To: valve design group
Subject: kick-off, 5/2 way solenoid air valve

Machine builders need a small electrically worked valve to drive one double-acting cylinder. It must shift when energised and return by itself when the current fails. We plan 200,000 a year.

**Air**
- Five G1/8 ports to ISO 228
- 1.5 to 8 bar, with no outside air supply for switching; proof pressure 12 bar
- Air filtered to 40 micrometres, without oil
- Effective flow area of at least 8 mm² in every path

**Electrical**
- 220 V AC, 50 Hz, plus or minus 10%, energised continuously
- No more than 3.5 VA at 220 V, once switched
- Detachable industrial form C connection, supply blades 9.4 mm apart, for cable of 4 to 6 mm
- The connection must fit one way only, make earth first, and show when voltage is present
- IP65 for the coil and connection

**Fitting and use**
- Within 110 mm long, 20 mm wide and 60 mm high, connection included; under 150 g
- Surroundings of 0 to 50 °C
- Customers' plates are drilled for M3 screws in two patterns: two screws through the side, 14 mm apart, or two from above, on the diagonal of a 30 x 13.5 mm rectangle. The valve must suit both.
- A fitter must be able to work the valve without current, either briefly or left on
- The coil must be replaceable without opening the air circuit

We are a maker of small machined, moulded and wound parts. Our winding shop allows 5.1 A/mm² at rated voltage with the coil warm, and bare copper may fill no more than 58% of the winding space. Our moulding tools have no unscrewing side cores.

**Design reasoning**

**What has to move, and what can move it**

The valve has two positions and five ports, so one sliding spool can do all the switching. I choose a 7 mm bore and a 3 mm stroke. With greased rubber rings I allow 5 N of friction, and a return spring adds up to 8.6 N. The drive must therefore give about 14 N over 3 mm.

My first thought is to let the solenoid push the spool directly. At 3.5 VA the current is 16 mA, and 14,200 turns then give 227 ampere-turns. Across a 3 mm gap the field is about 0.095 T. On a 7.1 mm plunger that pulls 0.14 N, a hundredth of what is needed.

So the solenoid only opens a small pilot valve, and supply air does the work. The plunger lifts 0.6 mm. At that gap, 12.4 mA gives about 0.37 T and 2.1 N, against a plunger spring of 1.0 N.

**The force balance at 1.5 bar**

Low pressure sizes the piston. Supply air also reaches the cap end of the spool through a drilled duct, so that the return force grows with pressure. A spring alone falls to 5.1 N at the rest end, which barely covers friction. The air adds 38.5 mm² x 0.15 MPa = 5.8 N at 1.5 bar and 31 N at 8 bar.

A 12 mm piston gives 17.0 N at 1.5 bar. Less 5.8, 8.6 and 5 N, it stalls. A 15 mm piston gives 26.5 N and keeps 7.1 N in hand. On the way back, 5.1 + 5.8 - 5 leaves 5.9 N. The 15 mm bore also fits in a housing 18 mm wide.

**Five ports in 18 mm**

The body is 42.5 x 18 x 27 mm, in 6061-T6 aluminium. It starts as extruded bar and is bored, milled, reamed last and anodised. A and B are on top, with R, P and S below. A slot milled from each port's floor opens into a ring chamber round the bore.

Each of the spool's two lobes carries two waisted rings. At either end of the stroke one ring seals on a land while the other stands free in a chamber. The rings are squeezed 0.12 mm per side, and ramps of 1 in 2 lead them onto the lands.

The two mounting patterns and five G1/8 threads crowd each other. About 0.5 mm of metal is left between the mounting holes and the threads of the lower ports, and 0.3 mm at the chamfered mouths of R and S. The port floors are 0.7 mm from the spool bore, so the threads can be only 8 mm deep.

The spool is turned aluminium. The cap is die-cast zinc, cored to even walls, with a pocket for the return spring.

**The pilot end**

The pilot housing has a piston bore, a valve seat, air ducts and a hole for the hand control. Machining all that from metal would take many set-ups. I mould it in PA6-GF30, with seat and orifice on one core pin so that they stay concentric. Two cross ducts are drilled, then closed with pressed balls under heat-staked collars.

The orifice is 0.7 mm and widens with its draft to 0.77 mm at the seat. At 8 bar it lifts with 0.4 N, and even if air creeps under the whole 1.2 mm seat tip it lifts with 0.9 N. The 1.0 N spring still holds, but its drawing must set a least load above 0.9 N.

When the plunger rises it must also shut the piston's vent. A sprung pad in its rear meets a nozzle on the fixed core after 0.25 mm, and gives way for the other 0.35 mm, so the iron faces can still close. A copper shading ring in the core keeps some pull while the alternating current passes zero.

The hand control is a turned brass pin with a cam. Pushed 1 mm or turned a quarter, it lifts the plunger 0.5 mm: past the vent's closing point and short of the core. Its squeezed O-ring holds the turn, and a spring returns the push.

**Fitting the copper in**

Wire of 0.056 mm has 0.00246 mm² of copper, so 12.4 mA is 5.0 A/mm², just inside our limit. The turns need 35 mm² of bare copper.

A moulded bobbin with 0.6 mm walls leaves about 59 mm² between the frame's arms, a fill of 60%, which our winders cannot do. A barrel of polyimide film with a 0.1 mm wall leaves 3.8 x 18.4 = 70 mm², a fill of 50%.

Reactance has to limit the current, so the magnetic path must be closed. A bent steel yoke and a pressed-on bridge surround the winding, and two sleeves in the yoke's arms lead the flux to the guide tube and the core's collar. The guide tube is ferritic stainless 430, like the core and plunger. In brass, its 0.4 mm wall would be a gap in the circuit. PBT-GF30 V0 is moulded over the whole coil.

**The connection**

Three blades stand on the coil, with the fourth side of the terminal block shut. Turned the wrong way, the plug stops at least 5.5 mm short. The earth blade is 1.5 mm longer than the others. The cover is clear polycarbonate, so an LED on a small board inside shows through it. Its gland thread is tapped after moulding, as we cannot unscrew a side core.

The LED takes 2 V and the supply peaks at 311 V, so a diode and a resistor sit beside it on the board. With 220 kΩ it gets 1.4 mA at the peaks, and the resistor gives off 0.11 W. 100 kΩ would be brighter, but would add 0.34 VA to the coil's 3.3 VA when cold, and the limit is 3.5.

At this volume, plate, yoke, blades and contacts come from progressive dies. Rings, balls, screws, inlet gauze, LED, diode and resistor are bought.

**Putting it together**

1. Press the gauze into P. Slide the ringed, greased spool into the body, then add spring, cap ring and cap.
2. Fit hand control, keeper pin, balls, piston and duct ring to the housing, and set it on the body.
3. Add the tube's O-ring, the plunger, then the tube with its crimped core. One steel plate and two M2.5 screws clamp tube, housing and body together.
4. Slide on the finished coil and tighten its nut.
5. Fit gasket and plug, and tighten the central screw.

**Check against the brief**

- Ports: met for the G1/8 threads. Fittings seal on the face, though, and the counterbores leave only 0.45 mm of it beside A and B, and the mounting holes 0.3 mm beside R and S, so a seal to suit must be found. Only fittings with up to 7 mm of full thread should be used, as the tap's lead takes the last millimetre.
- Pressure range: met on forces, with 7.1 N spare to shift and 5.9 N to return at 1.5 bar. The friction figure is to be tested, also at 0 °C, where grease and rubber stiffen.
- Proof at 12 bar: to be tested. Air in the piston bore and the duct pushes the housing off with 230 N, which puts 34 MPa in the plate screws, and the tube wall sees 11 MPa. The clamping plate, which may come near yield, and the thin walls round the ports are the places to watch; the plate's bending must be worked out, and its 2 mm raised if need be.
- Air without oil: to be tested for wear. The spool, piston and hand control are greased for life; the plunger runs dry. Grit of 40 micrometres clears the vent's 0.25 mm gap, but between the pole faces it could hold them too far apart and make the valve buzz; this is to be tested too.
- Flow: to be tested. I estimate 9.5 to 10 mm².
- Power: to be tested. Once switched, I estimate 2.7 VA warm and up to 3.3 VA cold for the coil. The lamp adds at most 0.16 VA, which makes 3.46 VA cold. The first moment takes about 5.5 VA.
- Voltage range and continuous duty at 50 °C: to be tested. The iron runs near saturation, so current climbs steeply above 220 V. I expect about 110 °C in the winding at 242 V in air of 60 °C. The machine's circuit must fuse the coil.
- Form C connection, one-way fit and earth first: met, with supply blades 9.4 mm apart. The lamp's brightness is to be tested, and so is how its diode and resistor stand the coil's voltage spike at switch-off. The grommet's grip on 4 and 6 mm cable is to be tested.
- IP65: to be tested. The gasket is squeezed from 1.2 to 1.0 mm. A 1 mm collar under the terminal block stops on the coil and sets this; without it, the squeeze would hang on how hard the plug screw is turned.
- Size: met, 98 x 18 x 54.2 mm over screw heads, nut and gland, within 110 x 20 x 60 mm.
- Mass: met, 128 g against 150 g.
- Mounting: the holes fit both patterns, 14 mm apart and 30 x 13.5 mm, at the price of the thin walls beside the ports. With screws from above, though, the plate covers R, P and S; the buyer must be asked if it has air passages there.
- Working without current: met with the plug off, pushed or turned. With it on, the gland nut hangs 10 mm above the pin and blocks a straight screwdriver; the gland or the pin must move. When pushed, the full round of the cam meets just the top 0.1 mm of the plunger's rim; a little wear there lowers the lift, which has 0.25 mm to spare. Someone can also forget to turn it back; the cylinder may then move on them as soon as the air returns, and the valve won't go back when the current fails. So the housing has a raised O and I beside the pin: the slot points to the O when off, and to the I when left on. The marks only warn; they don't turn it back, so the buyer has yet to say how the machine will guard against this.
- Coil change: met, with one nut and the plug's screw.
- Winding limits: the fill is met, at 50% against 58%. The 5.0 A/mm² rests on my estimate of the warm current at 220 V, so it is to be tested; at 242 V it will be higher.

One more risk is noise. The pole faces must close to about 0.02 mm or the valve will buzz, so the plunger's face stays uncoated. Whether the two faces then close that far, and quietly, is to be tested.

design.py (build123d, millimetres) builds the pieces and their assembly, and ends with product, the parts list, where each made piece names the folder of its shop programs. Its other words: bodies: what moves as one, the first standing still; joins: how the copies of a body hold; joints: a tree, each at 0 in the pose drawn; holds_by: the pair that keeps a setting, or hand, or load; flexible: thin and springy; stops: copies that meet at the end of a range; followers: pushed along until they touch; springs: their two ends; order: each copy with the way it comes from, and how far; show: about six seconds of the product at work; stands: false if it is held, hung or bolted down; mounted: what a wall, door or bench holds; part_of: the larger machine; in_place: wound, tied or threaded where it sits; yearly: how many are made in a year; spec: the ratings, loads, sizes and flows of such a product. Part 1 of 2:

FILE: design.py
"""5/2 single-solenoid pilot valve, G1/8, air and spring return, 220 V AC coil, plug with lamp."""
from math import cos, pi, radians, sin, tan

from build123d import *


# Body. Heights count from the valve's axis, x from the middle of the body.
BODY_L, BODY_W, BODY_H, EDGE_R = 42.5, 18, 27, 0.4
END, TOP = BODY_L / 2, BODY_H / 2
PORT_D, PORT_PITCH, PORT_DRILL, PORT_MOUTH = 9.73, 0.907, 8.8, 10.1  # G1/8, ISO 228
PORT_THREAD, PORT_DEPTH = 8, 9.3  # for studs up to 8 long, which is as deep as the spool bore allows
WORK_X, WORK_Y = 8, 1.5
EXHAUST_X, EXHAUST_Y = 14, 0.2  # set aside to clear the upright holes
BORE, RAMP_D, CHAMBER_W = 7, 7.6, 3.4  # ramps of 1 in 2 lead the rings onto the lands
WORK_CHAMBER, EXHAUST_CHAMBER, WORK_CHAMBER_D, EXHAUST_CHAMBER_D, INLET_CHAMBER_D = 7, 12.8, 9.6, 7.3, 11
CHAMBERS = [(-EXHAUST_CHAMBER, EXHAUST_CHAMBER_D), (-WORK_CHAMBER, WORK_CHAMBER_D), (0, INLET_CHAMBER_D),
            (WORK_CHAMBER, WORK_CHAMBER_D), (EXHAUST_CHAMBER, EXHAUST_CHAMBER_D)]
WINDOW_W, WINDOW_L, WINDOW_DEPTH = 3, 8.2, 12  # from each port's floor into its chamber
PORTS = {"A": (-WORK_X, WORK_Y, 1, -WORK_CHAMBER),  # x, y, top or bottom, its window's x
         "B": (WORK_X, -WORK_Y, 1, WORK_CHAMBER),
         "R": (-EXHAUST_X, -EXHAUST_Y, -1, -EXHAUST_CHAMBER),
         "P": (0, 0, -1, 0),
         "S": (EXHAUST_X, EXHAUST_Y, -1, EXHAUST_CHAMBER)}
MOUNT_D, MOUNT_MOUTH, COUNTERBORE_D, COUNTERBORE_DEPTH = 3.3, 3.8, 6.5, 3  # for M3 socket screws, ISO 4762
UPRIGHT_HOLES = [(15 * s, -6.75 * s) for s in (1, -1)]
CROSS_HOLES = [(7 * s, -9.5) for s in (1, -1)]
CAP_SCREWS = [(-3.9, 8.9), (6.25, -10.5)]  # the upper one is set in, so that its thread passes under the counterbore
PLATE_SCREWS = [(6.4 * s, 8.6 * s) for s in (1, -1)]  # the upper one passes under its counterbore
CAP_TAP = (2.5, 4.7, 2.05, 5.4)  # thread, depth, drill, depth: short of the upright hole and of port S
PLATE_TAPS = [(2.5, 6.1, 2.05, 6.8), (2.5, 5.2, 2.05, 5.9)]  # into the upright hole, and short of port R
DUCT_Y, DUCT_Z, FEED_D, FEED_L, FEED_SLOPE = -5.6, 9, 2, 23, 18  # pilot air from the inlet chamber
GAUZE_D, GAUZE_H, GAUZE_T, GAUZE_PITCH, GAUZE_GAP = 9.1, 1.1, 0.3, 0.8, 0.65

# Spool and piston
# Both bores, the override's bore and all their seals are greased for life at assembly (lithium grease, NLGI 2).
STROKE, SPOOL_D, SPOOL_NECK, COLLAR, LOBE_CHAMFER = 3, 6.94, 3.6, 0.65, 0.4
SEAL_D, SEAL_W, SEAL_WAIST, SEAL_GROOVE_W, RING_SPACING = 7.24, 1, 0.5, 1.2, 2.8
LOBE_L = RING_SPACING + SEAL_GROOVE_W + 2 * COLLAR
LIP_W, LIP_GROOVE_W, LIP_GROOVE_D, LIP_AT, LIP_FLARE = 2, 2.2, 4, 17.8, 0.15
SPOOL_X, SPOOL_END, SPIGOT_D, SPIGOT_L = -STROKE / 2, 19.5, 5.1, 4.8
RETURN_DUCT_D, RETURN_DUCT_L, RETURN_HOLE_D, RETURN_HOLE_AT = 2, 22, 1, 3  # supply air through the spool to its cap end
SHOULDERS = (WORK_CHAMBER - LOBE_L / 2, WORK_CHAMBER + LOBE_L / 2, LIP_AT - LIP_GROOVE_W / 2 - COLLAR)
RINGS_AT = [s * WORK_CHAMBER + t * RING_SPACING / 2 for s in (-1, 1) for t in (-1, 1)]
PISTON_BORE, PISTON_D, PISTON_L, PISTON_GROOVE_D, NOSE_D, PISTON_CORE = 15, 14.7, 4.5, 11, 4, (7, 2.7)
PISTON_DEPTH, PISTON_RELIEF = PISTON_L + STROKE, 11  # a relief in the bore's floor clears the piston's gate
PISTON_X = -END - PISTON_DEPTH

# End cap
CAP_T, CAP_FLANGE, CAP_NOTCH_W, CAP_NOTCH_H, CAP_WALL, CAP_HOLE, CAP_DRAFT = 6, 2.8, 7, 7.3, 1.25, 2.8, 1.5
CAP_SEAT, CAP_SEAT_R = 4.4, 2.2  # a raised seat under each screw's head
SPRING_POCKET, POCKET_DEPTH, CAP_RING_SEAT, CAP_RING_ROOM = 7.6, 5, 10, 0.75
SPRING_X = SPOOL_X + SPOOL_END
RETURN_SPRING = dict(wire=0.6, outer=6.6, active_coils=4.5, free_length=12.6,  # 5 to 8.6 N; the air adds 6 N at 1.5 bar and 31 at 8
                     fitted_length=round(END + POCKET_DEPTH - SPRING_X, 2))

# Pilot housing. Depths count from the body's end face.
HOUSING_L, DRAFT, SCREW_HOLE, BREATHER_W, BREATHER_DEPTH = 18.5, 0.5, 2.7, 4, 0.6
DUCT_AT, BALL_MOUTH = 9.75, 1.7
DUCT_D, BALL_D, BALL_SEAT, BALL_SEAT_L, BALL_SINK, BALL_COLLAR = 1.5, 2.5, 2.4, 2.3, 1.35, (3.4, 0.3)
PILOT_D, PILOT_FLOOR, SEAT_ROOT, SEAT_TIP, ORIFICE, TRANSFER_Z = 9, 11.25, 3, 1.2, 0.7, -3.2
PLUNGER_AT, PAD_SQUEEZE, FLANGE_SEAT, TUBE_RING_ROOM, DUCT_RING_ROOM, DUCT_RING_SEAT = 13.5, 0.1, 12, 1.2, 0.8, 4.3
CORINGS = [(1.6, -10.5, 10.8, 3, -8.5), (0.5, 10.5, 5.6, 3, -7), (2, -9.8, 10, 3.8, 8), (-5.4, 8.8, 3.6, 5.8, 6),
           (6.3, -5.7, 2.2, 2, 8.5)]  # y, z, width, height, depth along x from either face
PLATE_X = -END - HOUSING_L

# Override. Heights count from the valve's axis.
OVERRIDE_AT, OVERRIDE_BORE, OVERRIDE_MOUTH, OVERRIDE_D, OVERRIDE_TOP, SLOT_W, SLOT_DEPTH = 12.5, 4.2, 4.9, 4.15, 16, 1, 1
CAM_D, CAM_HOLE, CAM_FLAT, CAM_FOOT, CAM_TOP, SHOULDER_Z = 3, 3.3, 0.65, 3.2, 4.3, 8.8
PUSH, OVERRUN, LEDGE_D, LEDGE_Z, REAMED_L = 1, 3, 4.1, 5.05, 7
OVERRIDE_SPRING = dict(wire=0.45, outer=4, active_coils=3, free_length=5.4, fitted_length=round(SHOULDER_Z - LEDGE_Z, 2))  # 4.4 to 7 N
KEEPER_D, KEEPER_L, KEEPER_Y, KEEPER_Z = 1.5, 10, 2, 11.7
RING_GROOVE_W = 1.3  # for O-rings of 1 mm cord
STEM_RING_Z, STEM_GROOVE_D, STOP_Z, STOP_W, STOP_R = 9.85, 2.45, KEEPER_Z - KEEPER_D / 2, KEEPER_D + PUSH, 1.15
OVERRIDE_X = -END - OVERRIDE_AT
MARK_AT, MARK_L, MARK_LINE, MARK_RISE = 4, 2, 0.4, 0.2  # raised O and I on the housing, where the slot points when off and on

# Clamp plate
PLATE_T, PLATE_W, PLATE_H, PLATE_R = 2, 17.8, 26.6, 1.5
TUBE_HOLE, SINK_D, PIP_D, PIP_H = 8.1, 5.5, 2.5, 0.7
PIPS = [(-5.4 * s, 6.6 * s) for s in (1, -1)]
COIL_X = PLATE_X - PLATE_T

# Guide tube, plunger and core
TUBE_D, TUBE_BORE, TUBE_MOUTH, TUBE_L, FLANGE_AF, FLANGE_T = 8, 7.2, 7.6, 22.7, 12, 0.8
MOUTH_L = (TUBE_MOUTH - TUBE_BORE) / 2 / tan(radians(15))  # lead-in for the core's ring, ISO 3601-2
BEAD_AT, BEAD_W, BEAD_DEPTH, CRIMP_AF = 18, 2, 0.3, 6
LIFT, PLUNGER_D, PLUNGER_L, RIM_D, RIM_T, FLUTE_W, FLUTE_R, FLUTE_AT = 0.6, 7.1, 16, 8.5, 0.8, 1.5, 3.05, 2
PAD_D, PAD_T, LIP_D, LIP_T = 3.6, 1.5, 3, 0.3
PLUNGER_BORE, VENT_PAD_D, POLE_HOLE, POLE_T, OVERTRAVEL = 2.6, 2.4, 1.8, 0.4, 0.35  # the sprung vent pad shuts before the poles meet
SEAT_AT, VENT_PAD_AT, NOZZLE_L = PLUNGER_AT + LIP_T + PAD_SQUEEZE, PLUNGER_L - POLE_T - PAD_T, POLE_T + OVERTRAVEL
PLUNGER_X = -END - PLUNGER_AT
CORE_X = PLUNGER_X - PLUNGER_L - LIFT
CORE_L, CORE_THREAD, CORE_THREAD_L, CORE_PITCH = 17.5, 7, 4, 0.75  # M7 x 0.75
CORE_D, CORE_RING_AT, CORE_GROOVE_D, CORE_GROOVE_W, LEAD_IN = 7.18, 9.5, 5.9, 1.1, 0.3  # a shallow groove leaves iron for the flux
CORE_BEAD_AT, CORE_SHOULDER = BEAD_AT - (PLATE_X - CORE_X), TUBE_L - (PLATE_X - CORE_X)
RELIEF_W, RELIEF_D, VENT_D, VENT_SEAT, NOZZLE_ROOT, VENT_BORES = 1.2, 6, 0.8, 1.2, 1.4, [(2.5, 2), (1.5, 14)]
SHADE_D, SHADE_BORE, SHADE_DEPTH, SHADE_T, SHADE_LIP = 6.2, 4.2, 1.35, 1.2, 0.2
SHADING_RING = (SHADE_D, SHADE_BORE, SHADE_T)
PLUNGER_SPRING = dict(wire=0.45, outer=8.3, active_coils=2.5, free_length=6.7,
                      fitted_length=round(HOUSING_L - PLUNGER_AT - RIM_T - FLANGE_T, 2))
VENT_SPRING = dict(wire=0.2, outer=2.3, active_coils=20, free_length=17, fitted_length=round(VENT_PAD_AT - LIP_T - PAD_T, 2))

# Coil and its nut
COIL_L, COIL_W, COIL_H, COIL_R = 23, 17.5, 22.6, 0.8
PLINTH_AT, PLINTH_W, PLINTH_H, PLINTH_TOP = 13.1, 16, 4.5, 15
PANEL_W, PANEL_H, PANEL_Z = 10, 3, 8.2  # left by the pad that holds the yoke in the mould
SKIN, YOKE_T, YOKE_W, YOKE_R, YOKE_ROOM, BRIDGE_T = 0.8, 1.2, 15, 0.8, 9, 1.5  # yoke and bridge close a frame round the winding
YOKE_HOLE, SLEEVE_D, SLEEVE_FLANGE, TENON_W, TENON_GRIP = 9.2, 9.24, 12, 11, 0.04
BOBBIN_END, YOKE_TOP, YOKE_WEB = COIL_L / 2 - SKIN - YOKE_T, YOKE_ROOM + BRIDGE_T, -YOKE_ROOM - YOKE_T / 2
ARM_X = BOBBIN_END + YOKE_T / 2
YOKE_LINE = [(-ARM_X, YOKE_TOP), (-ARM_X, YOKE_WEB), (ARM_X, YOKE_WEB), (ARM_X, YOKE_TOP)]
BARREL_D, WINDING_D, CHEEK_T = 8.3, 15.9, 0.18
BARREL_L = 2 * (BOBBIN_END - CHEEK_T)
WINDING_L = BARREL_L - (BARREL_D - TUBE_HOLE)
BLADE_AT, BLADE_W, BLADE_T, BLADE_TOP = 4.7, 2.8, 0.5, PLINTH_TOP + 6.5  # industrial form C, 9.4 apart
BLADE_FOOT, BLADE_GRIP, TANG_Z, TANG_H, CARRIER_W = 12.2, 0.08, 13.5, 0.8, 2.6
TAIL_X, TAIL_W, TAIL_HOLE, PEG_D = -5.8, 0.5, 0.8, 2.2  # the winding's ends rise through the carrier's pegs
TAILS = [(TAIL_X, s * BLADE_AT) for s in (1, -1)]
COIL_MID, PLUG_X = COIL_X - COIL_L / 2, COIL_X - PLINTH_AT
INSERT_D, INSERT_L = 4, 4
EARTH_TOP = BLADE_TOP + 1.5  # earth makes first and breaks last
EARTH_FOOT = YOKE_TOP + BLADE_T / 2  # it lies on the bridge, under the plug screw's insert
EARTH_LINE = [(0, EARTH_TOP), (0, EARTH_FOOT), (-BLADE_AT - INSERT_D / 2, EARTH_FOOT)]
NUT_AF, NUT_L, NUT_COLLAR_D, NUT_COLLAR_L, NUT_MOUTH, NUT_TURN = 12, 5, 11, 1.5, 7.8, 12
NUT_FACE, NUT_CORNER = 11.8, 14
NUT_BEVEL = (NUT_CORNER - NUT_FACE) / 2 * tan(radians(30))

# Plug. Heights count from its foot.
GASKET_T, GASKET_GAP, GASKET_STOP_D = 1.2, 1, 5  # a collar under the terminal block sets the gap
PLUG_Z = PLINTH_TOP + GASKET_GAP
COVER_W, COVER_H, COVER_WALL, COVER_R, WELL_D, WELL_DEPTH, PLUG_HOLE = 15.6, 23.5, 1.2, 0.8, 7.5, 3.2, 3.3
GLAND_Z, GLAND_D, GLAND_L, GLAND_R = 17.2, 15, 11.2, 1.2
PG_D, PG_PITCH, PG_DEPTH = 12.5, 1.27, 8.6  # PG7, DIN 40430
CABLE_HOLE, GROMMET_D, GROMMET_BORE, GROMMET_L, WASHER_D, WASHER_T = 7, 11.2, 5.5, 3.5, 11, 0.5
GLAND_NUT_AF, GLAND_NUT_CORNER, GLAND_NUT_HEAD, GLAND_NUT_STEM = 13.4, 14.4, 5, 8.4
LABEL_W, LABEL_H, LABEL_T, LABEL_Z = 9.5, 6.5, 0.1, 9
GAUGE_W, GAUGE_Z, GAUGE_STEP, GAUGE_TICK, LINE_W, EMBOSS = 9.6, 12.8, 2, 2.4, 0.25, 0.12  # raised wire stripping gauge on the front
PLAQUE_X, PLAQUE_W = 13.2, 7.2
BLOCK_W, BLOCK_H, BLOCK_FLOOR, CHIMNEY_D, SOCKET_W, SOCKET_TOP = 13, 13.7, 1.2, 5, 3.2, 7.6
CORING_AT, CORING_W, CORING_DEPTH, SOCKET_Y = 4.1, 2.6, 10.7, BLADE_T / 2 + 0.05 - BLADE_AT
BARB, BARB_W, BARB_Z, BARB_BACK, BARB_RAMP, PRY_SLOT = 0.4, 6, 2, 0.4, 1.6, (1, 3.2, 1.5)
CLAMP_L, CLAMP_W, CLAMP_H, CLAMP_X, EARTH_CLAMP_Y, CLAMP_Z, WIRE_AT, WIRE_HOLE = 6.5, 3, 3.5, -5.3, 4, 10.5, 3, 2
CLAMP_TAP = (2, 4.2, 1.6, 4.8)  # tapped past the wire hole, so that the screw closes it
CONTACT_T, CONTACT_W, CONTACT_R, CONTACT_Y, CONTACT_TOP, KNEE_Z = 0.3, 2.4, 0.9, 5.7, CLAMP_Z + CLAMP_H / 2, 4.8
KNEE, KNEE_L, TOE_L = radians(35), 2.3, 1.7  # the knee stands 0.3 into the blade, and presses with 3 N
KNEE_TIP = (KNEE_L * sin(KNEE), KNEE_Z - KNEE_L * cos(KNEE))
LEAF = [(0, KNEE_Z), KNEE_TIP, (KNEE_TIP[0] - TOE_L * sin(KNEE), KNEE_TIP[1] - TOE_L * cos(KNEE))]
PIN_W, PIN_STEP, PIN_Z, PIN_TOP = 0.7, 0.85, 12.7, 15.5  # solder pin
CONTACT_LINE = [(PIN_STEP, PIN_TOP), (PIN_STEP, PIN_Z + PIN_STEP), (0, PIN_Z), *LEAF]
EARTH_CONTACT_LINE = [(0, CONTACT_TOP), *LEAF]  # ends below the cable entry
CLAMP_Y, LEAF_Y = CONTACT_Y - CLAMP_W / 2, CONTACT_Y + CONTACT_T / 2
POLES = [Rot(0, 0, a) for a in (0, 180, 90)]  # line, neutral, earth
CONTACTS = [pole * Pos(0, -LEAF_Y) * Rot(0, 0, 90) for pole in POLES]
CLAMPS = [Pos(CLAMP_X, -CLAMP_Y, CLAMP_Z), Pos(CLAMP_X, CLAMP_Y, CLAMP_Z), Pos(CLAMP_Y, EARTH_CLAMP_Y, CLAMP_Z) * Rot(0, 0, -90)]
BOARD_W, BOARD_T, BOARD_R, BOARD_SLOT = 12.7, 0.8, 1, CHIMNEY_D + 0.15
WIRE_HOLES = [(CLAMP_X + WIRE_AT, s * CLAMP_Y) for s in (-1, 1)]
LED_AT, LED_STAND, LEAD_D, LEAD_PITCH, LEAD_STEP, PAD_HOLE = 4.7, 1, 0.45, 2.54, 0.85, 0.9
LED_HOLES = [(LED_AT - LEAD_STEP + s * LEAD_PITCH / 2, -LED_AT) for s in (1, -1)]  # cathode, anode
LAMP_PARTS_X, LAMP_PARTS_Y = -4.7, 2.2  # diode and resistor, clear of the wire holes
PIN_HOLES = [(0, s * (LEAF_Y - PIN_STEP)) for s in (-1, 1)]

UP = (Align.CENTER, Align.CENTER, Align.MIN)
DOWN = (Align.CENTER, Align.CENTER, Align.MAX)
CUT = Mode.SUBTRACT
TO_CAP, TO_COIL, TO_FRONT = Rot(0, 90, 0), Rot(0, -90, 0), Rot(90, 0, 0)  # where a piece's z points
BALLS = [Pos(-DUCT_AT, DUCT_Y, TOP), Pos(-DUCT_AT, -BODY_W / 2, 0) * TO_FRONT]


def turned(section):
    """A round shape from its half section, given as (diameter, z)."""
    with BuildPart() as p:
        with BuildSketch(Plane.XZ):
            with BuildLine():
                Polyline([(d / 2, z) for d, z in dict.fromkeys(section)], close=True)
            make_face()
        revolve(axis=Axis.Z)
    return p.part


def groove(d, root, z, width, slope=0):
    """The four corners of a groove in a half section."""
    return [(d, z - width / 2), (root, z - width / 2 + slope), (root, z + width / 2 - slope), (d, z + width / 2)]


def drilled(d, depth):
    """A blind hole below z = 0, with the drill's point."""
    return turned([(0, d / 4), (d, d / 4), (d, -depth), (0, -depth - 0.3 * d)])


def cored(d, length):
    """A moulded hole that widens from z = 0 upward."""
    return turned([(0, 0), (d, 0), (d + 2 * length * tan(radians(DRAFT)), length), (0, length)])


def tapped(d, length, drill, depth):
    return turned([(0, 0), (d, 0), (d, -length), (drill, -length), (drill, -depth), (0, -depth - 0.3 * drill)])


def ring(outside, bore, length):
    return turned([(bore, 0), (outside, 0), (outside, length), (bore, length)])


def drafted(plane, width, height, radius, depth, angle):
    """A rounded block that narrows away from its plane."""
    with BuildPart() as p:
        with BuildSketch():
            RectangleRounded(width, height, radius)
        extrude(amount=depth)
        draft(p.faces() - p.faces().filter_by(Plane.XY), Plane.XY, angle if depth > 0 else -angle)
    return plane * p.part


def bent_strip(line, thickness, radius, width):
    """Strip bent along a middle line in x and z."""
    with BuildPart() as p:
        with BuildLine(Plane.XZ) as path:
            FilletPolyline(line, radius=radius + thickness / 2)
        with BuildSketch(Plane((line[0][0], 0, line[0][1]))):
            Rectangle(thickness, width)
        sweep(path=path.wire())
    return p.part


def lead(*points):
    with BuildPart() as p:
        with BuildLine() as path:
            FilletPolyline(points, radius=0.4)
        with BuildSketch(Plane(points[0], z_dir=Vector(points[1]) - Vector(points[0]))):
            Circle(LEAD_D / 2)
        sweep(path=path.wire())
    return p.part


def make_body():
    bore = [(0, -END), (RAMP_D, -END), (BORE, RAMP_D - BORE - END)]
    for x, d in CHAMBERS:
        rim = min(d, RAMP_D)
        reach = CHAMBER_W / 2 + rim - BORE
        bore += [(BORE, x - reach), *groove(rim, d, x, CHAMBER_W), (BORE, x + reach)]
    bore += [(BORE, END + BORE - RAMP_D), (RAMP_D, END), (0, END)]
    port = turned([(0, 0), (PORT_MOUTH, 0), (PORT_D, (PORT_D - PORT_MOUTH) / 2), (PORT_D, -PORT_THREAD),
                   (PORT_DRILL, -PORT_THREAD), (PORT_DRILL, -PORT_DEPTH), (0, -PORT_DEPTH)])
    with BuildPart() as p:
        with BuildSketch(Plane.YZ):
            RectangleRounded(BODY_W, BODY_H, EDGE_R)
        extrude(amount=END, both=True)
        add(TO_CAP * turned(bore), mode=CUT)
        for x, y, side, window_x in PORTS.values():
            add(Pos(x, y, side * TOP) * Rot(90 - 90 * side, 0, 0) * port, mode=CUT)
            with BuildSketch(Plane((window_x, y, side * TOP))):
                SlotOverall(WINDOW_L, WINDOW_W, rotation=90)
            extrude(amount=-side * WINDOW_DEPTH, mode=CUT)
        with Locations([(x, y, TOP - COUNTERBORE_DEPTH) for x, y in UPRIGHT_HOLES]):
            Cylinder(COUNTERBORE_D / 2, COUNTERBORE_DEPTH, align=UP, mode=CUT)
            CounterSinkHole(MOUNT_D / 2, MOUNT_MOUTH / 2, counter_sink_angle=90)
        with Locations([Pos(x, 0, z) * TO_FRONT for x, z in CROSS_HOLES]):
            Hole(MOUNT_D / 2)
        add([Pos(END, y, z) * TO_CAP * tapped(*CAP_TAP) for y, z in CAP_SCREWS], mode=CUT)
        add([Pos(-END, y, z) * TO_COIL * tapped(*tap) for (y, z), tap in zip(PLATE_SCREWS, PLATE_TAPS)], mode=CUT)
        add(Pos(-END, DUCT_Y, DUCT_Z) * Rot(0, FEED_SLOPE, 0) * TO_COIL * drilled(FEED_D, FEED_L), mode=CUT)
    return p.part


def make_gauze():
    """Its springy rim holds the mesh off the port's floor."""
    with BuildPart() as p:
        with BuildSketch():
            Circle(GAUZE_D / 2)
            with Locations([g for g in GridLocations(GAUZE_PITCH, GAUZE_PITCH, 11, 11) if g.position.length < PORT_DRILL / 2 - GAUZE_GAP]):
                Rectangle(GAUZE_GAP, GAUZE_GAP, mode=CUT)
        extrude(amount=GAUZE_T)
        add(ring(GAUZE_D, GAUZE_D - 2 * GAUZE_T, GAUZE_H))
    return p.part


def make_spool():
    """Two lobes with two rings each, a lip ring at each end, and a spigot that guides the spring.
    A duct from the middle neck keeps supply air on the cap end, so that the return force rises with the pressure."""
    (near, far, collar), edge = SHOULDERS, SPOOL_D - 2 * LOBE_CHAMFER
    half = [(SPOOL_NECK, near), (edge, near), (SPOOL_D, near + LOBE_CHAMFER),
            *groove(SPOOL_D, SPOOL_NECK, RINGS_AT[2], SEAL_GROOVE_W), *groove(SPOOL_D, SPOOL_NECK, RINGS_AT[3], SEAL_GROOVE_W),
            (SPOOL_D, far - LOBE_CHAMFER), (edge, far), (SPOOL_NECK, far), (SPOOL_NECK, collar), (SPOOL_D, collar),
            *groove(SPOOL_D, LIP_GROOVE_D, LIP_AT, LIP_GROOVE_W), (SPOOL_D, SPOOL_END)]
    tip = SPOOL_END + SPIGOT_L
    with BuildPart() as p:
        add(turned([(0, -SPOOL_END), *[(d, -z) for d, z in reversed(half)], *half,
                    (SPIGOT_D, SPOOL_END), (SPIGOT_D, tip - 0.4), (SPIGOT_D - 0.8, tip), (0, tip)]))
        add(Pos(0, 0, tip) * drilled(RETURN_DUCT_D, RETURN_DUCT_L), mode=CUT)
        with Locations(Pos(0, 0, RETURN_HOLE_AT) * TO_FRONT):
            Hole(RETURN_HOLE_D / 2)
    return p.part


def make_spool_ring():
    """Waisted section with a round crown, as it sits: stretched a tenth on the groove's root, and too deep to blow out."""
    with BuildPart() as p:
        with BuildSketch(Plane.XZ):
            with Locations((SPOOL_NECK / 2, 0)):
                RectangleRounded(SEAL_WAIST, SEAL_W, 0.2, align=(Align.MIN, Align.CENTER))
                Rectangle(SEAL_W, SEAL_WAIST, align=(Align.MIN, Align.CENTER))
            with Locations(((SEAL_D - SEAL_W) / 2, 0)):
                Circle(SEAL_W / 2)
        revolve(axis=Axis.Z)
    return p.part


def make_piston():
    nose, (core_d, core_l) = SPOOL_X - SPOOL_END - PISTON_X, PISTON_CORE
    return turned([(0, nose - 1.5), (1.5, nose - 1.5), (1.7, core_l), (core_d - 0.4, core_l), (core_d, 0), (PISTON_D, 0),
                   *groove(PISTON_D, PISTON_GROOVE_D, PISTON_L / 2, LIP_GROOVE_W + 0.1, 0.05),
                   (PISTON_D, PISTON_L), (NOSE_D, PISTON_L), (NOSE_D - 0.2, nose), (0, nose)])


def make_end_cap():
    corners = [(BODY_W / 2 * y / abs(y), TOP * z / abs(z)) for y, z in CAP_SCREWS]
    with BuildPart() as p:
        add(drafted(Plane.YZ, BODY_W, BODY_H, 0.6, CAP_T, CAP_DRAFT))
        fillet(p.faces().sort_by(Axis.X)[-1].edges(), 0.3)
        for y, z in corners:
            add(Pos(CAP_T, y, z) * drafted(Plane.YZ, 2 * CAP_NOTCH_W, 2 * CAP_NOTCH_H, 2, CAP_FLANGE - CAP_T, CAP_DRAFT), mode=CUT)
        for y, z in CAP_SCREWS:
            add(Pos(0, y / 2, z / 2) * drafted(Plane.YZ, abs(y) + 2 * CAP_SEAT_R, abs(z) + 2 * CAP_SEAT_R, CAP_SEAT_R, CAP_SEAT, CAP_DRAFT))
        with BuildSketch(Plane.YZ.offset(CAP_SEAT)):
            with Locations(CAP_SCREWS):
                Circle(CAP_SEAT_R + 0.2)
        extrude(amount=CAP_T, taper=-2 * CAP_DRAFT, mode=CUT)
        with BuildSketch(Plane.YZ) as pockets:  # spring pocket and two corings
            Rectangle(BODY_W - 2 * CAP_WALL, BODY_H - 2 * CAP_WALL)
            with Locations(corners):
                Rectangle(2 * (CAP_NOTCH_W + CAP_WALL), BODY_H + CAP_WALL, mode=CUT)
            Rectangle(BODY_W, CAP_WALL, mode=CUT)
            Circle(CAP_RING_SEAT / 2 + CAP_WALL, mode=CUT)
            fillet(pockets.vertices(), 0.8)
            Circle(SPRING_POCKET / 2)
        extrude(amount=POCKET_DEPTH, taper=2 * CAP_DRAFT, mode=CUT)
        fillet(p.edges(Select.LAST).group_by(Axis.X)[-1], 0.3)
        with BuildSketch(Plane.YZ):
            with Locations(CAP_SCREWS):
                Circle(CAP_HOLE / 2)
        extrude(amount=CAP_SEAT, taper=-CAP_DRAFT, mode=CUT)
        with BuildSketch(Plane.YZ):
            Circle(CAP_RING_SEAT / 2)
        extrude(amount=CAP_RING_ROOM, taper=2 * CAP_DRAFT, mode=CUT)
    return p.part


def housing_ducts():
    """Mouth, diameter and depth of the drilled ducts: down from the top, and in to the axis."""
    return [(BALLS[0], DUCT_D, TOP + 1), (BALLS[1], DUCT_D, BODY_W / 2 + 0.6)]


def housing_seats():
    """The reamed holes: the override's bore and the two balls' seats."""
    return [(Pos(-OVERRIDE_AT, 0, TOP), OVERRIDE_BORE, REAMED_L), *[(mouth, BALL_SEAT, BALL_SEAT_L) for mouth in BALLS]]


def override_bore():
    floor = CAM_FOOT - PUSH - 0.3
    return turned([(0, floor), (CAM_HOLE, floor), (CAM_HOLE, LEDGE_Z), (LEDGE_D, LEDGE_Z), (LEDGE_D, TOP), (0, TOP)])


def make_pilot_housing(ducts=True, staked=True):
    """One core pin forms the pilot seat and its orifice. A collar at each duct's mouth is heat staked over the ball."""
    step = HOUSING_L - FLANGE_T - TUBE_RING_ROOM
    cylinder = turned([(0, 0), (PISTON_BORE + 0.4, 0), (PISTON_BORE, 0.5), (PISTON_BORE, PISTON_DEPTH),
                       (PISTON_RELIEF, PISTON_DEPTH), (PISTON_RELIEF, PISTON_DEPTH + 0.5), (0, PISTON_DEPTH + 0.5)])
    pilot = turned([(0, SEAT_AT), (SEAT_TIP, SEAT_AT), (SEAT_ROOT, PILOT_FLOOR), (PILOT_D, PILOT_FLOOR), (PILOT_D + 0.2, step),
                    (FLANGE_SEAT, step), (FLANGE_SEAT, HOUSING_L), (0, HOUSING_L)])
    staked_seat = turned([(0, 0), (BALL_MOUTH, 0), *[(d, BALL_D * cos(radians(45)) - d / 2 - BALL_SINK) for d in (BALL_MOUTH, BALL_SEAT)],
                          (BALL_SEAT, -BALL_SEAT_L), (0, -BALL_SEAT_L - 0.3 * BALL_SEAT)])
    with BuildPart() as p:
        add(drafted(Plane.YZ, BODY_W, BODY_H, EDGE_R + 0.1, -HOUSING_L, DRAFT))
        add([TO_COIL * cylinder, TO_COIL * pilot, Pos(-DUCT_AT, 0, 0) * TO_COIL * cored(ORIFICE, HOUSING_L)], mode=CUT)
        fillet(p.edges().filter_by_position(Axis.X, -SEAT_AT - 0.01, 0.01 - SEAT_AT), 0.1)
        add(Pos(-HOUSING_L, 0, 0) * TO_COIL * tube_flange(FLANGE_AF + 0.15), mode=CUT)
        with Locations(Pos(-HOUSING_L, KEEPER_Y, KEEPER_Z) * TO_COIL):
            Hole(KEEPER_D / 2, KEEPER_L + 0.3)
        add(Pos(-OVERRIDE_AT, 0, 0) * override_bore(), mode=CUT)
        for y, z, width, height, depth in CORINGS:
            add(Pos(-HOUSING_L if depth > 0 else 0, y, z) * drafted(Plane.YZ, width, height, 0.8, depth, 1), mode=CUT)
        add([Pos(0, y, z) * TO_COIL * cored(SCREW_HOLE, HOUSING_L) for y, z in PLATE_SCREWS], mode=CUT)
        add(Pos(-DUCT_AT - 0.3, DUCT_Y, DUCT_Z) * TO_CAP * cored(DUCT_D + 0.1, HOUSING_L), mode=CUT)
        with Locations(Pos(0, 0, TRANSFER_Z) * TO_CAP):  # from the plunger's room to the piston
            Hole(DUCT_D / 2, PILOT_FLOOR)
        with Locations(Pos(0, DUCT_Y, DUCT_Z) * TO_CAP):
            Hole(DUCT_RING_SEAT / 2, DUCT_RING_ROOM)
        Box(2 * BREATHER_DEPTH, BREATHER_W, TOP, align=DOWN, mode=CUT)
        add(Pos(-OVERRIDE_AT, MARK_AT, TOP - MARK_RISE) * ring(MARK_L, MARK_L - 2 * MARK_LINE, 2 * MARK_RISE))
        with Locations((MARK_AT - OVERRIDE_AT, 0, TOP)):
            Box(MARK_LINE, MARK_L, 2 * MARK_RISE)
        if not staked:
            with Locations(BALLS):
                Cylinder(BALL_COLLAR[0] / 2, 2 * (BALL_COLLAR[1] - DUCT_AT * tan(radians(DRAFT))))
        if ducts:
            for mouth, d, depth in housing_ducts() + housing_seats()[:1]:
                add(mouth * drilled(d, depth), mode=CUT)
            with Locations((-OVERRIDE_AT, 0, TOP)):
                Cone(0, OVERRIDE_MOUTH / 2, OVERRIDE_MOUTH / 2, align=DOWN, mode=CUT)
            with Locations(BALLS):
                add(staked_seat if staked else drilled(BALL_SEAT, BALL_SEAT_L), mode=CUT)
    return p.part


def make_override():
    """A push ramps the plunger onto the round of the cam; a quarter turn leaves it there. Two flats stop on the keeper pin."""
    with BuildPart() as p:
        add(turned([(0, CAM_FOOT), (CAM_D, CAM_FOOT), (CAM_D, SHOULDER_Z), (OVERRIDE_D, SHOULDER_Z),
                    *groove(OVERRIDE_D, STEM_GROOVE_D, STEM_RING_Z, RING_GROOVE_W),
                    (OVERRIDE_D, OVERRIDE_TOP - 0.2), (OVERRIDE_D - 0.4, OVERRIDE_TOP), (0, OVERRIDE_TOP)]))
        with BuildSketch(Plane.XZ):
            Polygon((-CAM_FLAT, 0), (-CAM_FLAT, CAM_TOP), (-CAM_FLAT - 1, CAM_TOP + 1), (-CAM_FLAT - 1, 0), align=None)
        extrude(amount=CAM_D, both=True, mode=CUT)
        with BuildSketch(Plane.XY.offset(STOP_Z)):
            Circle(OVERRIDE_BORE / 2)
            with Locations((STOP_R, STOP_R)):
                RectangleRounded(2 * OVERRIDE_D, 2 * OVERRIDE_D, STOP_R, align=Align.MAX, mode=CUT)
        extrude(amount=STOP_W, mode=CUT)
        with Locations((0, 0, OVERRIDE_TOP)):
            Box(SLOT_W, OVERRIDE_BORE, SLOT_DEPTH, align=DOWN, mode=CUT)
    return p.part


def make_clamp_plate():
    """Lies flat with x upward in the valve; two half-sheared pips keep the coil from turning."""
    with BuildPart() as p:
        with BuildSketch():
            RectangleRounded(PLATE_H, PLATE_W, PLATE_R)
            Circle(TUBE_HOLE / 2, mode=CUT)
        extrude(amount=PLATE_T)
        with Locations([(z, y, PLATE_T) for y, z in PLATE_SCREWS]):
            CounterSinkHole(SCREW_HOLE / 2, SINK_D / 2, counter_sink_angle=90)
        with Locations([(z, y) for y, z in PIPS]):
            Cylinder(PIP_D / 2, PLATE_T + PIP_H, align=UP)
            Cylinder(PIP_D / 2, PIP_H, align=UP, mode=CUT)
    return p.part


def tube_flange(across):
    with BuildPart() as p:
        with BuildSketch():
            RegularPolygon(across / 2, 6, major_radius=False)
        extrude(amount=-FLANGE_T)
    return p.part


def crimp_flats(across, width, z):
    return [Pos(s * (across + TUBE_D) / 2, 0, z) * Pos(-TUBE_D / 2, -TUBE_D / 2, -width / 2) * Solid.make_box(TUBE_D, TUBE_D, width) for s in (1, -1)]


def make_guide_tube(bead=BEAD_DEPTH):
    """The coil nut's torque passes from two flats under the crimped bead to the hexagon flange, which is keyed in the housing."""
    outside, inside = (groove(d, d - 2 * bead, BEAD_AT, BEAD_W, BEAD_DEPTH) for d in (TUBE_D, TUBE_BORE))
    wall, floor = TUBE_D - TUBE_BORE, BEAD_W - 2 * BEAD_DEPTH
    with BuildPart() as bore:
        add(turned([(0, -FLANGE_T), (TUBE_BORE, -FLANGE_T), *inside, (TUBE_BORE, TUBE_L - MOUTH_L), (TUBE_MOUTH, TUBE_L), (0, TUBE_L)]))
        if bead:
            add(crimp_flats(CRIMP_AF, floor, BEAD_AT), mode=CUT)
    with BuildPart() as p:
        add([tube_flange(FLANGE_AF), turned([(0, 0), (TUBE_D, 0), *outside, (TUBE_D, TUBE_L), (0, TUBE_L)])])
        add(bore.part, mode=CUT)
        if bead:
            add(crimp_flats(CRIMP_AF + wall, floor - wall, BEAD_AT), mode=CUT)
    return p.part


def make_core(lip=SHADE_LIP):
    """Pole face at z = 0, with the vent's nozzle; a lip is staked over the shading ring.
    The collar stops on the tube's end, which sets the lift; it fills the outer flux sleeve, and leads the coil on."""
    thread_end = CORE_L - CORE_THREAD_L
    collar_end = thread_end - RELIEF_W
    with BuildPart() as p:
        add(turned([(VENT_D, -NOZZLE_L), (VENT_SEAT, -NOZZLE_L), (NOZZLE_ROOT, 0), (CORE_D - 0.2, 0), (CORE_D, 0.1),
                    *groove(CORE_D, TUBE_BORE - 2 * BEAD_DEPTH, CORE_BEAD_AT, BEAD_W, BEAD_DEPTH),
                    *groove(CORE_D, CORE_GROOVE_D, CORE_RING_AT, CORE_GROOVE_W),
                    (CORE_D, CORE_SHOULDER), (TUBE_D, CORE_SHOULDER), (TUBE_D, collar_end - LEAD_IN), (TUBE_D - 2 * LEAD_IN, collar_end),
                    (RELIEF_D, collar_end), (RELIEF_D, thread_end), (CORE_THREAD, thread_end),
                    (CORE_THREAD, CORE_L - 0.6), (CORE_THREAD - 1.2, CORE_L), (VENT_D, CORE_L)]))
        add(crimp_flats(CRIMP_AF, BEAD_W - 2 * BEAD_DEPTH, CORE_BEAD_AT), mode=CUT)
        for bore in VENT_BORES:
            add(Pos(0, 0, CORE_L) * drilled(*bore), mode=CUT)
        add(ring(SHADE_D, SHADE_BORE + 2 * lip, SHADE_DEPTH), mode=CUT)
        add(Pos(0, 0, SHADE_DEPTH - SHADE_T) * make_shading_ring(), mode=CUT)
    return p.part


def make_shading_ring():
    return ring(*SHADING_RING)


def make_plunger(lip=LIP_D):
    """The vent pad, its spring and the seat pad go in at the rim end, where a lip is staked over them."""
    with BuildPart() as p:
        Cylinder(PLUNGER_D / 2, PLUNGER_L, align=UP)
        Cylinder(RIM_D / 2, RIM_T, align=UP)
        chamfer(p.edges().sort_by(Axis.Z)[-1], 0.1)
        add(turned([(0, 0), (lip, 0), (lip, LIP_T), (PAD_D, LIP_T), (PAD_D, LIP_T + PAD_T), (PLUNGER_BORE, LIP_T + PAD_T),
                    (PLUNGER_BORE, PLUNGER_L - POLE_T), (POLE_HOLE, PLUNGER_L - POLE_T), (POLE_HOLE, PLUNGER_L), (0, PLUNGER_L)]), mode=CUT)
        for side in (1, -1):  # air flutes; they leave the rim whole for the override's cam
            with BuildSketch(Plane.XZ.offset(side * FLUTE_R)):
                SlotCenterPoint((0, PLUNGER_L), (0, FLUTE_AT), FLUTE_W)
            extrude(amount=side * RIM_D, mode=CUT)
    return p.part


def make_plunger_pad():
    return ring(PAD_D, 0, PAD_T)


def make_vent_pad():
    return ring(VENT_PAD_D, 0, PAD_T)


def make_spring(wire, outer, fitted_length, **_):
    return ring(outer, outer - 2 * wire, fitted_length)


def make_bobbin():
    """A thin wound barrel leaves the most room for copper. Its ends are turned out into flanges, on which the cheeks are cemented,
    so that no seam leads from the winding to the earthed iron."""
    with BuildPart() as p:
        add(Pos(0, 0, -BARREL_L / 2) * ring(WINDING_D, TUBE_HOLE, BARREL_L))
        add(Pos(0, 0, -WINDING_L / 2) * ring(WINDING_D, BARREL_D, WINDING_L), mode=CUT)
    return p.part


def make_bobbin_cheek():
    return ring(WINDING_D, BARREL_D, CHEEK_T)


def make_winding():
    """With its wrap of polyester tape; the two ends are skeined, sleeved and led up to the blades."""
    with BuildPart() as p:
        add(Pos(-WINDING_L / 2, 0, 0) * TO_CAP * ring(WINDING_D, BARREL_D, WINDING_L))
        with Locations(TAILS):
            Box(TAIL_W, TAIL_W, TANG_Z + TANG_H, align=UP)
    return p.part


def make_yoke():
    with BuildPart() as p:
        add(bent_strip(YOKE_LINE, YOKE_T, YOKE_R, YOKE_W))
        with Locations(TO_CAP):
            Hole(YOKE_HOLE / 2)
        with Locations([(0, s * (TENON_W + YOKE_W) / 2, YOKE_ROOM) for s in (1, -1)]):
            Box(COIL_L, YOKE_W, BRIDGE_T, align=UP, mode=CUT)
    return p.part


def bridge_outline():
    end, side, floor, jaw = BOBBIN_END + YOKE_T, YOKE_W / 2, BOBBIN_END + TENON_GRIP / 2, (TENON_W - TENON_GRIP) / 2
    fork = [(end, -side), (end, -jaw), (floor, -jaw), (floor, jaw), (end, jaw), (end, side)]
    return [(s * x, s * y) for s in (1, -1) for x, y in fork]


def make_yoke_bridge():
    """Its forked ends are pressed over the tenons of the yoke's arms, down to their shoulders."""
    with BuildPart() as p:
        with BuildSketch():
            Polygon(bridge_outline(), align=None)
        extrude(amount=BRIDGE_T)
        with Locations(TAILS):
            Hole(PEG_D / 2)
    return p.part


def make_flux_sleeve():
    return turned([(TUBE_HOLE, LEAD_IN), (TUBE_HOLE + 2 * LEAD_IN, 0), (SLEEVE_FLANGE, 0), (SLEEVE_FLANGE, SKIN),
                   (SLEEVE_D, SKIN), (SLEEVE_D, SKIN + YOKE_T), (TUBE_HOLE, SKIN + YOKE_T)])


def make_blade_carrier():
    """Holds the supply blades off the bridge, into which its two hollow pegs are pressed."""
    plug = PLUG_X - COIL_MID
    end = plug + BLADE_W / 2
    with BuildPart() as p:
        with BuildSketch(Plane.XY.offset(YOKE_TOP)):
            with Locations([((x + end) / 2, y) for x, y in TAILS]):
                SlotCenterToCenter(end - TAIL_X, CARRIER_W)
            with Locations((TAIL_X, 0)):
                Rectangle(CARRIER_W / 2, 2 * BLADE_AT, align=(Align.MAX, Align.CENTER))
        extrude(amount=TANG_Z - YOKE_TOP)
        with Locations([(x, y, YOKE_TOP) for x, y in TAILS]):
            Cylinder((PEG_D + BLADE_GRIP) / 2, BRIDGE_T, align=DOWN)
            Hole(TAIL_HOLE / 2)
        with Locations([(plug, y, BLADE_FOOT) for _, y in TAILS]):
            Box(BLADE_W - BLADE_GRIP, BLADE_T - BLADE_GRIP, TANG_Z - BLADE_FOOT, align=UP, mode=CUT)
    return p.part


def blade_outline():
    root, side = COIL_MID + TAIL_X + TAIL_W / 2 - PLUG_X, BLADE_W / 2
    return [(root, TANG_Z), (-side, TANG_Z), (-side, BLADE_FOOT), (side, BLADE_FOOT), (side, BLADE_TOP - 0.8), (side - 0.5, BLADE_TOP),
            (0.5 - side, BLADE_TOP), (-side, BLADE_TOP - 0.8), (-side, TANG_Z + TANG_H), (root, TANG_Z + TANG_H)]


def make_supply_blade():
    with BuildPart() as p:
        with BuildSketch(Plane.XZ):
            Polygon(blade_outline(), align=None)
        extrude(amount=BLADE_T / 2, both=True)
    return p.part


def make_earth_blade():
    return bent_strip(EARTH_LINE, BLADE_T, BLADE_T, BLADE_W)


def coil_inserts():
    """What the jacket is moulded over, about the middle of the coil, with the bores filled."""
    plug = PLUG_X - COIL_MID
    with BuildPart() as p:
        Cylinder(YOKE_HOLE / 2 - 0.1, COIL_L, rotation=(0, 90, 0))
        Cylinder(WINDING_D / 2, 2 * BOBBIN_END, rotation=(0, 90, 0))
        for piece in (make_winding(), make_yoke(), Pos(0, 0, YOKE_ROOM) * make_yoke_bridge(),
                      make_blade_carrier(), Pos(plug + BLADE_AT, 0, 0) * make_earth_blade(),
                      Pos(-COIL_L / 2, 0, 0) * TO_CAP * make_flux_sleeve(), Pos(COIL_L / 2, 0, 0) * TO_COIL * make_flux_sleeve(),
                      *[Pos(plug, s * BLADE_AT, 0) * make_supply_blade() for s in (1, -1)]):
            add(piece)
        with Locations([(x, y, YOKE_ROOM) for x, y in TAILS]):
            Cylinder(TAIL_HOLE / 2, TANG_Z - YOKE_ROOM, align=UP)
        with Locations((plug, 0, PLINTH_TOP)):
            Cylinder(INSERT_D / 2, INSERT_L, align=DOWN)
    return p.part


def make_coil_jacket():
    with BuildPart() as p:
        add(drafted(Plane.YZ.offset(COIL_L / 2), COIL_W, COIL_H, COIL_R, -COIL_L, DRAFT))
        fillet(p.faces().sort_by(Axis.X)[0].edges(), 0.5)
        add(drafted(Plane((PLUG_X - COIL_MID, 0, PLINTH_TOP - PLINTH_H)), PLINTH_W, PLINTH_W, COIL_R, PLINTH_H, 1))
        add(Pos(-COIL_L / 2, 0, PANEL_Z) * drafted(Plane.YZ, PANEL_W, PANEL_H, 0.3, SKIN, 3), mode=CUT)
        with Locations([Pos(COIL_L / 2, y, z) * TO_CAP for y, z in PIPS]):
            Hole(PIP_D / 2 + 0.2, SKIN)
        add(coil_inserts(), mode=CUT)
    return p.part


def make_coil_nut():
    with BuildPart() as p:
        with BuildSketch():
            RegularPolygon(NUT_AF / 2, 6, major_radius=False)
        extrude(amount=NUT_L)
        add(turned([(CORE_THREAD, 0), (NUT_COLLAR_D, 0), (NUT_COLLAR_D, NUT_COLLAR_L), (NUT_FACE, NUT_COLLAR_L),
                    (NUT_CORNER, NUT_COLLAR_L + NUT_BEVEL), (NUT_CORNER, NUT_L - NUT_BEVEL), (NUT_FACE, NUT_L), (NUT_MOUTH, NUT_L),
                    (CORE_THREAD, NUT_L - (NUT_MOUTH - CORE_THREAD) / 2)]), mode=Mode.INTERSECT)
    return p.part


def make_plug_gasket():
    with BuildPart() as p:
        with BuildSketch():
            RectangleRounded(COVER_W, COVER_W, COVER_R)
            Circle(GASKET_STOP_D / 2 + 0.2, mode=CUT)
            with Locations([pole * Pos(0, -BLADE_AT) for pole in POLES]):
                Rectangle(SOCKET_W, 1, mode=CUT)
        extrude(amount=GASKET_T)
    return p.part


def barbs(width):
    """Two opposite catches of the terminal block: a long ramp leads them in, and a short one holds until they are prised."""
    root = BLOCK_W / 2 - 0.07
    side = [(root, BARB_Z - BARB_BACK), (root + BARB, BARB_Z), (root, BARB_Z + BARB_RAMP)]
    with BuildPart() as p:
        with BuildSketch(Plane.XZ):
            Polygon(*side, *[(-x, z) for x, z in reversed(side)], align=None)
        extrude(amount=width / 2, both=True)
    return p.part

def make_plug_cover(thread_d=PG_D):
    side, inside, floor = COVER_W / 2, COVER_W - 2 * COVER_WALL, COVER_H - WELL_DEPTH
    narrow = side - COVER_W * tan(radians(DRAFT))
    gland = Pos(side, 0, GLAND_Z) * TO_CAP
    with BuildPart() as barrel:
        add(turned([(0, -GLAND_R - COVER_R), (GLAND_D, -GLAND_R - COVER_R), (GLAND_D, -COVER_R), (GLAND_D - 0.22, GLAND_L), (0, GLAND_L)]))
        fillet(barrel.edges().sort_by(Axis.Z)[0], GLAND_R - 0.1)
        fillet(barrel.edges().sort_by(Axis.Z)[-1], 0.4)
    with BuildPart() as plaque:
        with BuildSketch(Plane.XZ):
            RectangleRounded(PLAQUE_W, PLAQUE_W, 1)
        extrude(amount=GLAND_D)
        Cylinder(GLAND_D / 2 + EMBOSS, GLAND_L, rotation=(0, 90, 0), mode=Mode.INTERSECT)
    with BuildPart() as boss:
        with Locations((0, 0, floor - COVER_WALL)):
            Cone(WELL_D / 2 + COVER_WALL - 0.1, WELL_D / 2 + COVER_WALL, WELL_DEPTH + 0.1, align=UP)
        fillet(boss.edges().sort_by(Axis.Z)[0], 1)
    with BuildPart() as p:
        with BuildSketch():
            Polygon((-side, -narrow), (side, -side), (side, side), (-side, narrow), align=None)
        extrude(amount=COVER_H)
        fillet(p.edges().filter_by_position(Axis.Z, 1, COVER_H), COVER_R)
        with BuildSketch(Pos(0, -(side + narrow) / 2 - EMBOSS, GAUGE_Z) * Rot(0, 0, -DRAFT) * TO_FRONT):
            RectangleRounded(GAUGE_W + LINE_W, 6 * GAUGE_STEP + LINE_W, 0.6)
            RectangleRounded(GAUGE_W - LINE_W, 6 * GAUGE_STEP - LINE_W, 0.6 - LINE_W, mode=CUT)
            for step in range(-2, 3):
                with Locations((GAUGE_W / 2, step * GAUGE_STEP)):
                    Rectangle(GAUGE_TICK if step in (-1, 0) else GAUGE_W, LINE_W, align=(Align.MAX, Align.CENTER))
        extrude(amount=-2 * EMBOSS)
        add([gland * barrel.part, Pos(PLAQUE_X, 0, GLAND_Z) * plaque.part])
        add([drafted(Plane.XY, inside, inside, 0.5, COVER_H - COVER_WALL, DRAFT), barbs(BARB_W + 0.4)], mode=CUT)
        add(gland * turned([(0, -2), (CABLE_HOLE, -2), (CABLE_HOLE, 0), (GROMMET_D, 0), (GROMMET_D, GLAND_L - PG_DEPTH),
                            (thread_d, GLAND_L - PG_DEPTH), (thread_d, GLAND_L), (0, GLAND_L)]), mode=CUT)
        add(boss.part)
        add(turned([(0, 0), (PLUG_HOLE, 0), (PLUG_HOLE, floor), (WELL_D - 0.2, floor), (WELL_D, COVER_H), (0, COVER_H)]), mode=CUT)
    return p.part


def make_terminal_block(staked=True):
    """The fourth side is shut underneath, so the plug fits one way only. The chimney keeps the plug screw from the live parts,
    and takes its pull. A rib under each clamp is heat staked up into a lip."""
    front, end = (Align.CENTER, Align.MAX, Align.MIN), (Align.MAX, Align.CENTER, Align.MIN)
    with BuildPart() as socket:  # blade slot, room for the knee, bed of the strip
        add(drafted(Plane((0, SOCKET_Y - 0.5, BLOCK_FLOOR)), SOCKET_W, 1, 0.1, -BLOCK_FLOOR, -10))
        with Locations((0, SOCKET_Y, BLOCK_FLOOR)):
            Box(SOCKET_W, 3, SOCKET_TOP - BLOCK_FLOOR, align=front)
        with Locations((0, -CONTACT_Y, BLOCK_FLOOR)):
            Box(CONTACT_W + 0.2, 1, BLOCK_H, align=front)
    with BuildPart() as p:
        add([drafted(Plane.XY, BLOCK_W, BLOCK_W, 0.6, BLOCK_H, DRAFT), barbs(BARB_W)])
        with BuildSketch(Plane.XY.offset(BLOCK_H)):
            Circle(CHIMNEY_D / 2)
        extrude(amount=COVER_H - WELL_DEPTH - COVER_WALL - BLOCK_H, taper=DRAFT)
        Cylinder(GASKET_STOP_D / 2, GASKET_GAP, align=DOWN)  # stops on the coil's plinth
        add(Pos(0, 0, COVER_H) * Rot(180, 0, 0) * cored(PLUG_HOLE - 0.2, COVER_H + GASKET_GAP), mode=CUT)
        with Locations(POLES):
            add(socket.part, mode=CUT)
        for clamp, out in zip(CLAMPS, (-1, 1, 1)):
            with Locations(clamp * Pos(CLAMP_L + 0.1, out, -CLAMP_H / 2)):
                Box(BLOCK_W, CLAMP_W + 2, CLAMP_H + 0.1, align=end, mode=CUT)
                Box(CLAMP_L - WIRE_AT + WIRE_HOLE / 2 + 0.3, CLAMP_W + 2, BLOCK_H, align=end, mode=CUT)
            proud, up = (0.2, 0.25) if staked else (0.9, -0.25)
            with Locations(clamp * Pos(WIRE_AT / 2, out * (CLAMP_W / 2 + proud), up - CLAMP_H / 2)):
                Box(2.2, 0.4, 0.5)
        for place in GridLocations(2 * CORING_AT, 2 * CORING_AT, 2, 2):
            add(drafted(Plane(place), CORING_W, CORING_W, 0.6, SOCKET_TOP, 1), mode=CUT)
        add(drafted(Plane((-CORING_AT, 0, BLOCK_H)), CORING_W, SOCKET_W, 0.6, -CORING_DEPTH, 1), mode=CUT)
        add(drafted(Plane((LED_AT - LEAD_STEP, -LED_AT, BLOCK_H)), LEAD_PITCH + 1.4, 1.6, 0.7, -1.2, 1), mode=CUT)  # room for the lamp's joints
        depth, width, height = PRY_SLOT
        add(drafted(Plane((-BLOCK_W / 2, 0, 0)), 2 * depth, width, 0.3, height, 1), mode=CUT)
    return p.part


def make_contact():
    """Above the clamp it narrows to a pin, which steps in to the lamp board."""
    with BuildPart() as p:
        add(bent_strip(CONTACT_LINE, CONTACT_T, CONTACT_R, CONTACT_W))
        with Locations([(0, s * (PIN_W + CONTACT_W) / 2, CONTACT_TOP) for s in (1, -1)]):
            Box(CONTACT_W, CONTACT_W, PIN_TOP, align=UP, mode=CUT)
    return p.part


def make_earth_contact():
    return bent_strip(EARTH_CONTACT_LINE, CONTACT_T, CONTACT_R, CONTACT_W)


def make_wire_clamp():
    with BuildPart() as p:
        Box(CLAMP_L, CLAMP_W, CLAMP_H, align=(Align.MIN, Align.CENTER, Align.CENTER))
        with Locations((WIRE_AT, 0, 0)):
            Hole(WIRE_HOLE / 2)
        add(TO_COIL * tapped(*CLAMP_TAP), mode=CUT)
    return p.part


def make_gland_nut():
    top = GLAND_NUT_STEM + GLAND_NUT_HEAD
    with BuildPart() as p:
        with BuildSketch(Plane.XY.offset(GLAND_NUT_STEM)):
            RegularPolygon(GLAND_NUT_AF / 2, 6, major_radius=False)
            Circle(GLAND_NUT_CORNER / 2, mode=Mode.INTERSECT)
        extrude(amount=GLAND_NUT_HEAD, taper=1)
        chamfer(p.faces().sort_by(Axis.Z)[-1].edges(), 0.3)
        Cylinder(PG_D / 2, GLAND_NUT_STEM, align=UP)
        chamfer(p.edges().sort_by(Axis.Z)[0], 0.6)
        with Locations((0, 0, GLAND_NUT_STEM)):
            Cone(PG_D / 2, GLAND_NUT_AF / 2 - 0.05, 0.4, align=DOWN)
        Cone(CABLE_HOLE / 2, CABLE_HOLE / 2 + 0.5, top, align=UP, mode=CUT)
    return p.part


def make_grommet():
    return ring(GROMMET_D, GROMMET_BORE, GROMMET_L)


def make_gland_washer():
    return ring(WASHER_D, CABLE_HOLE, WASHER_T)
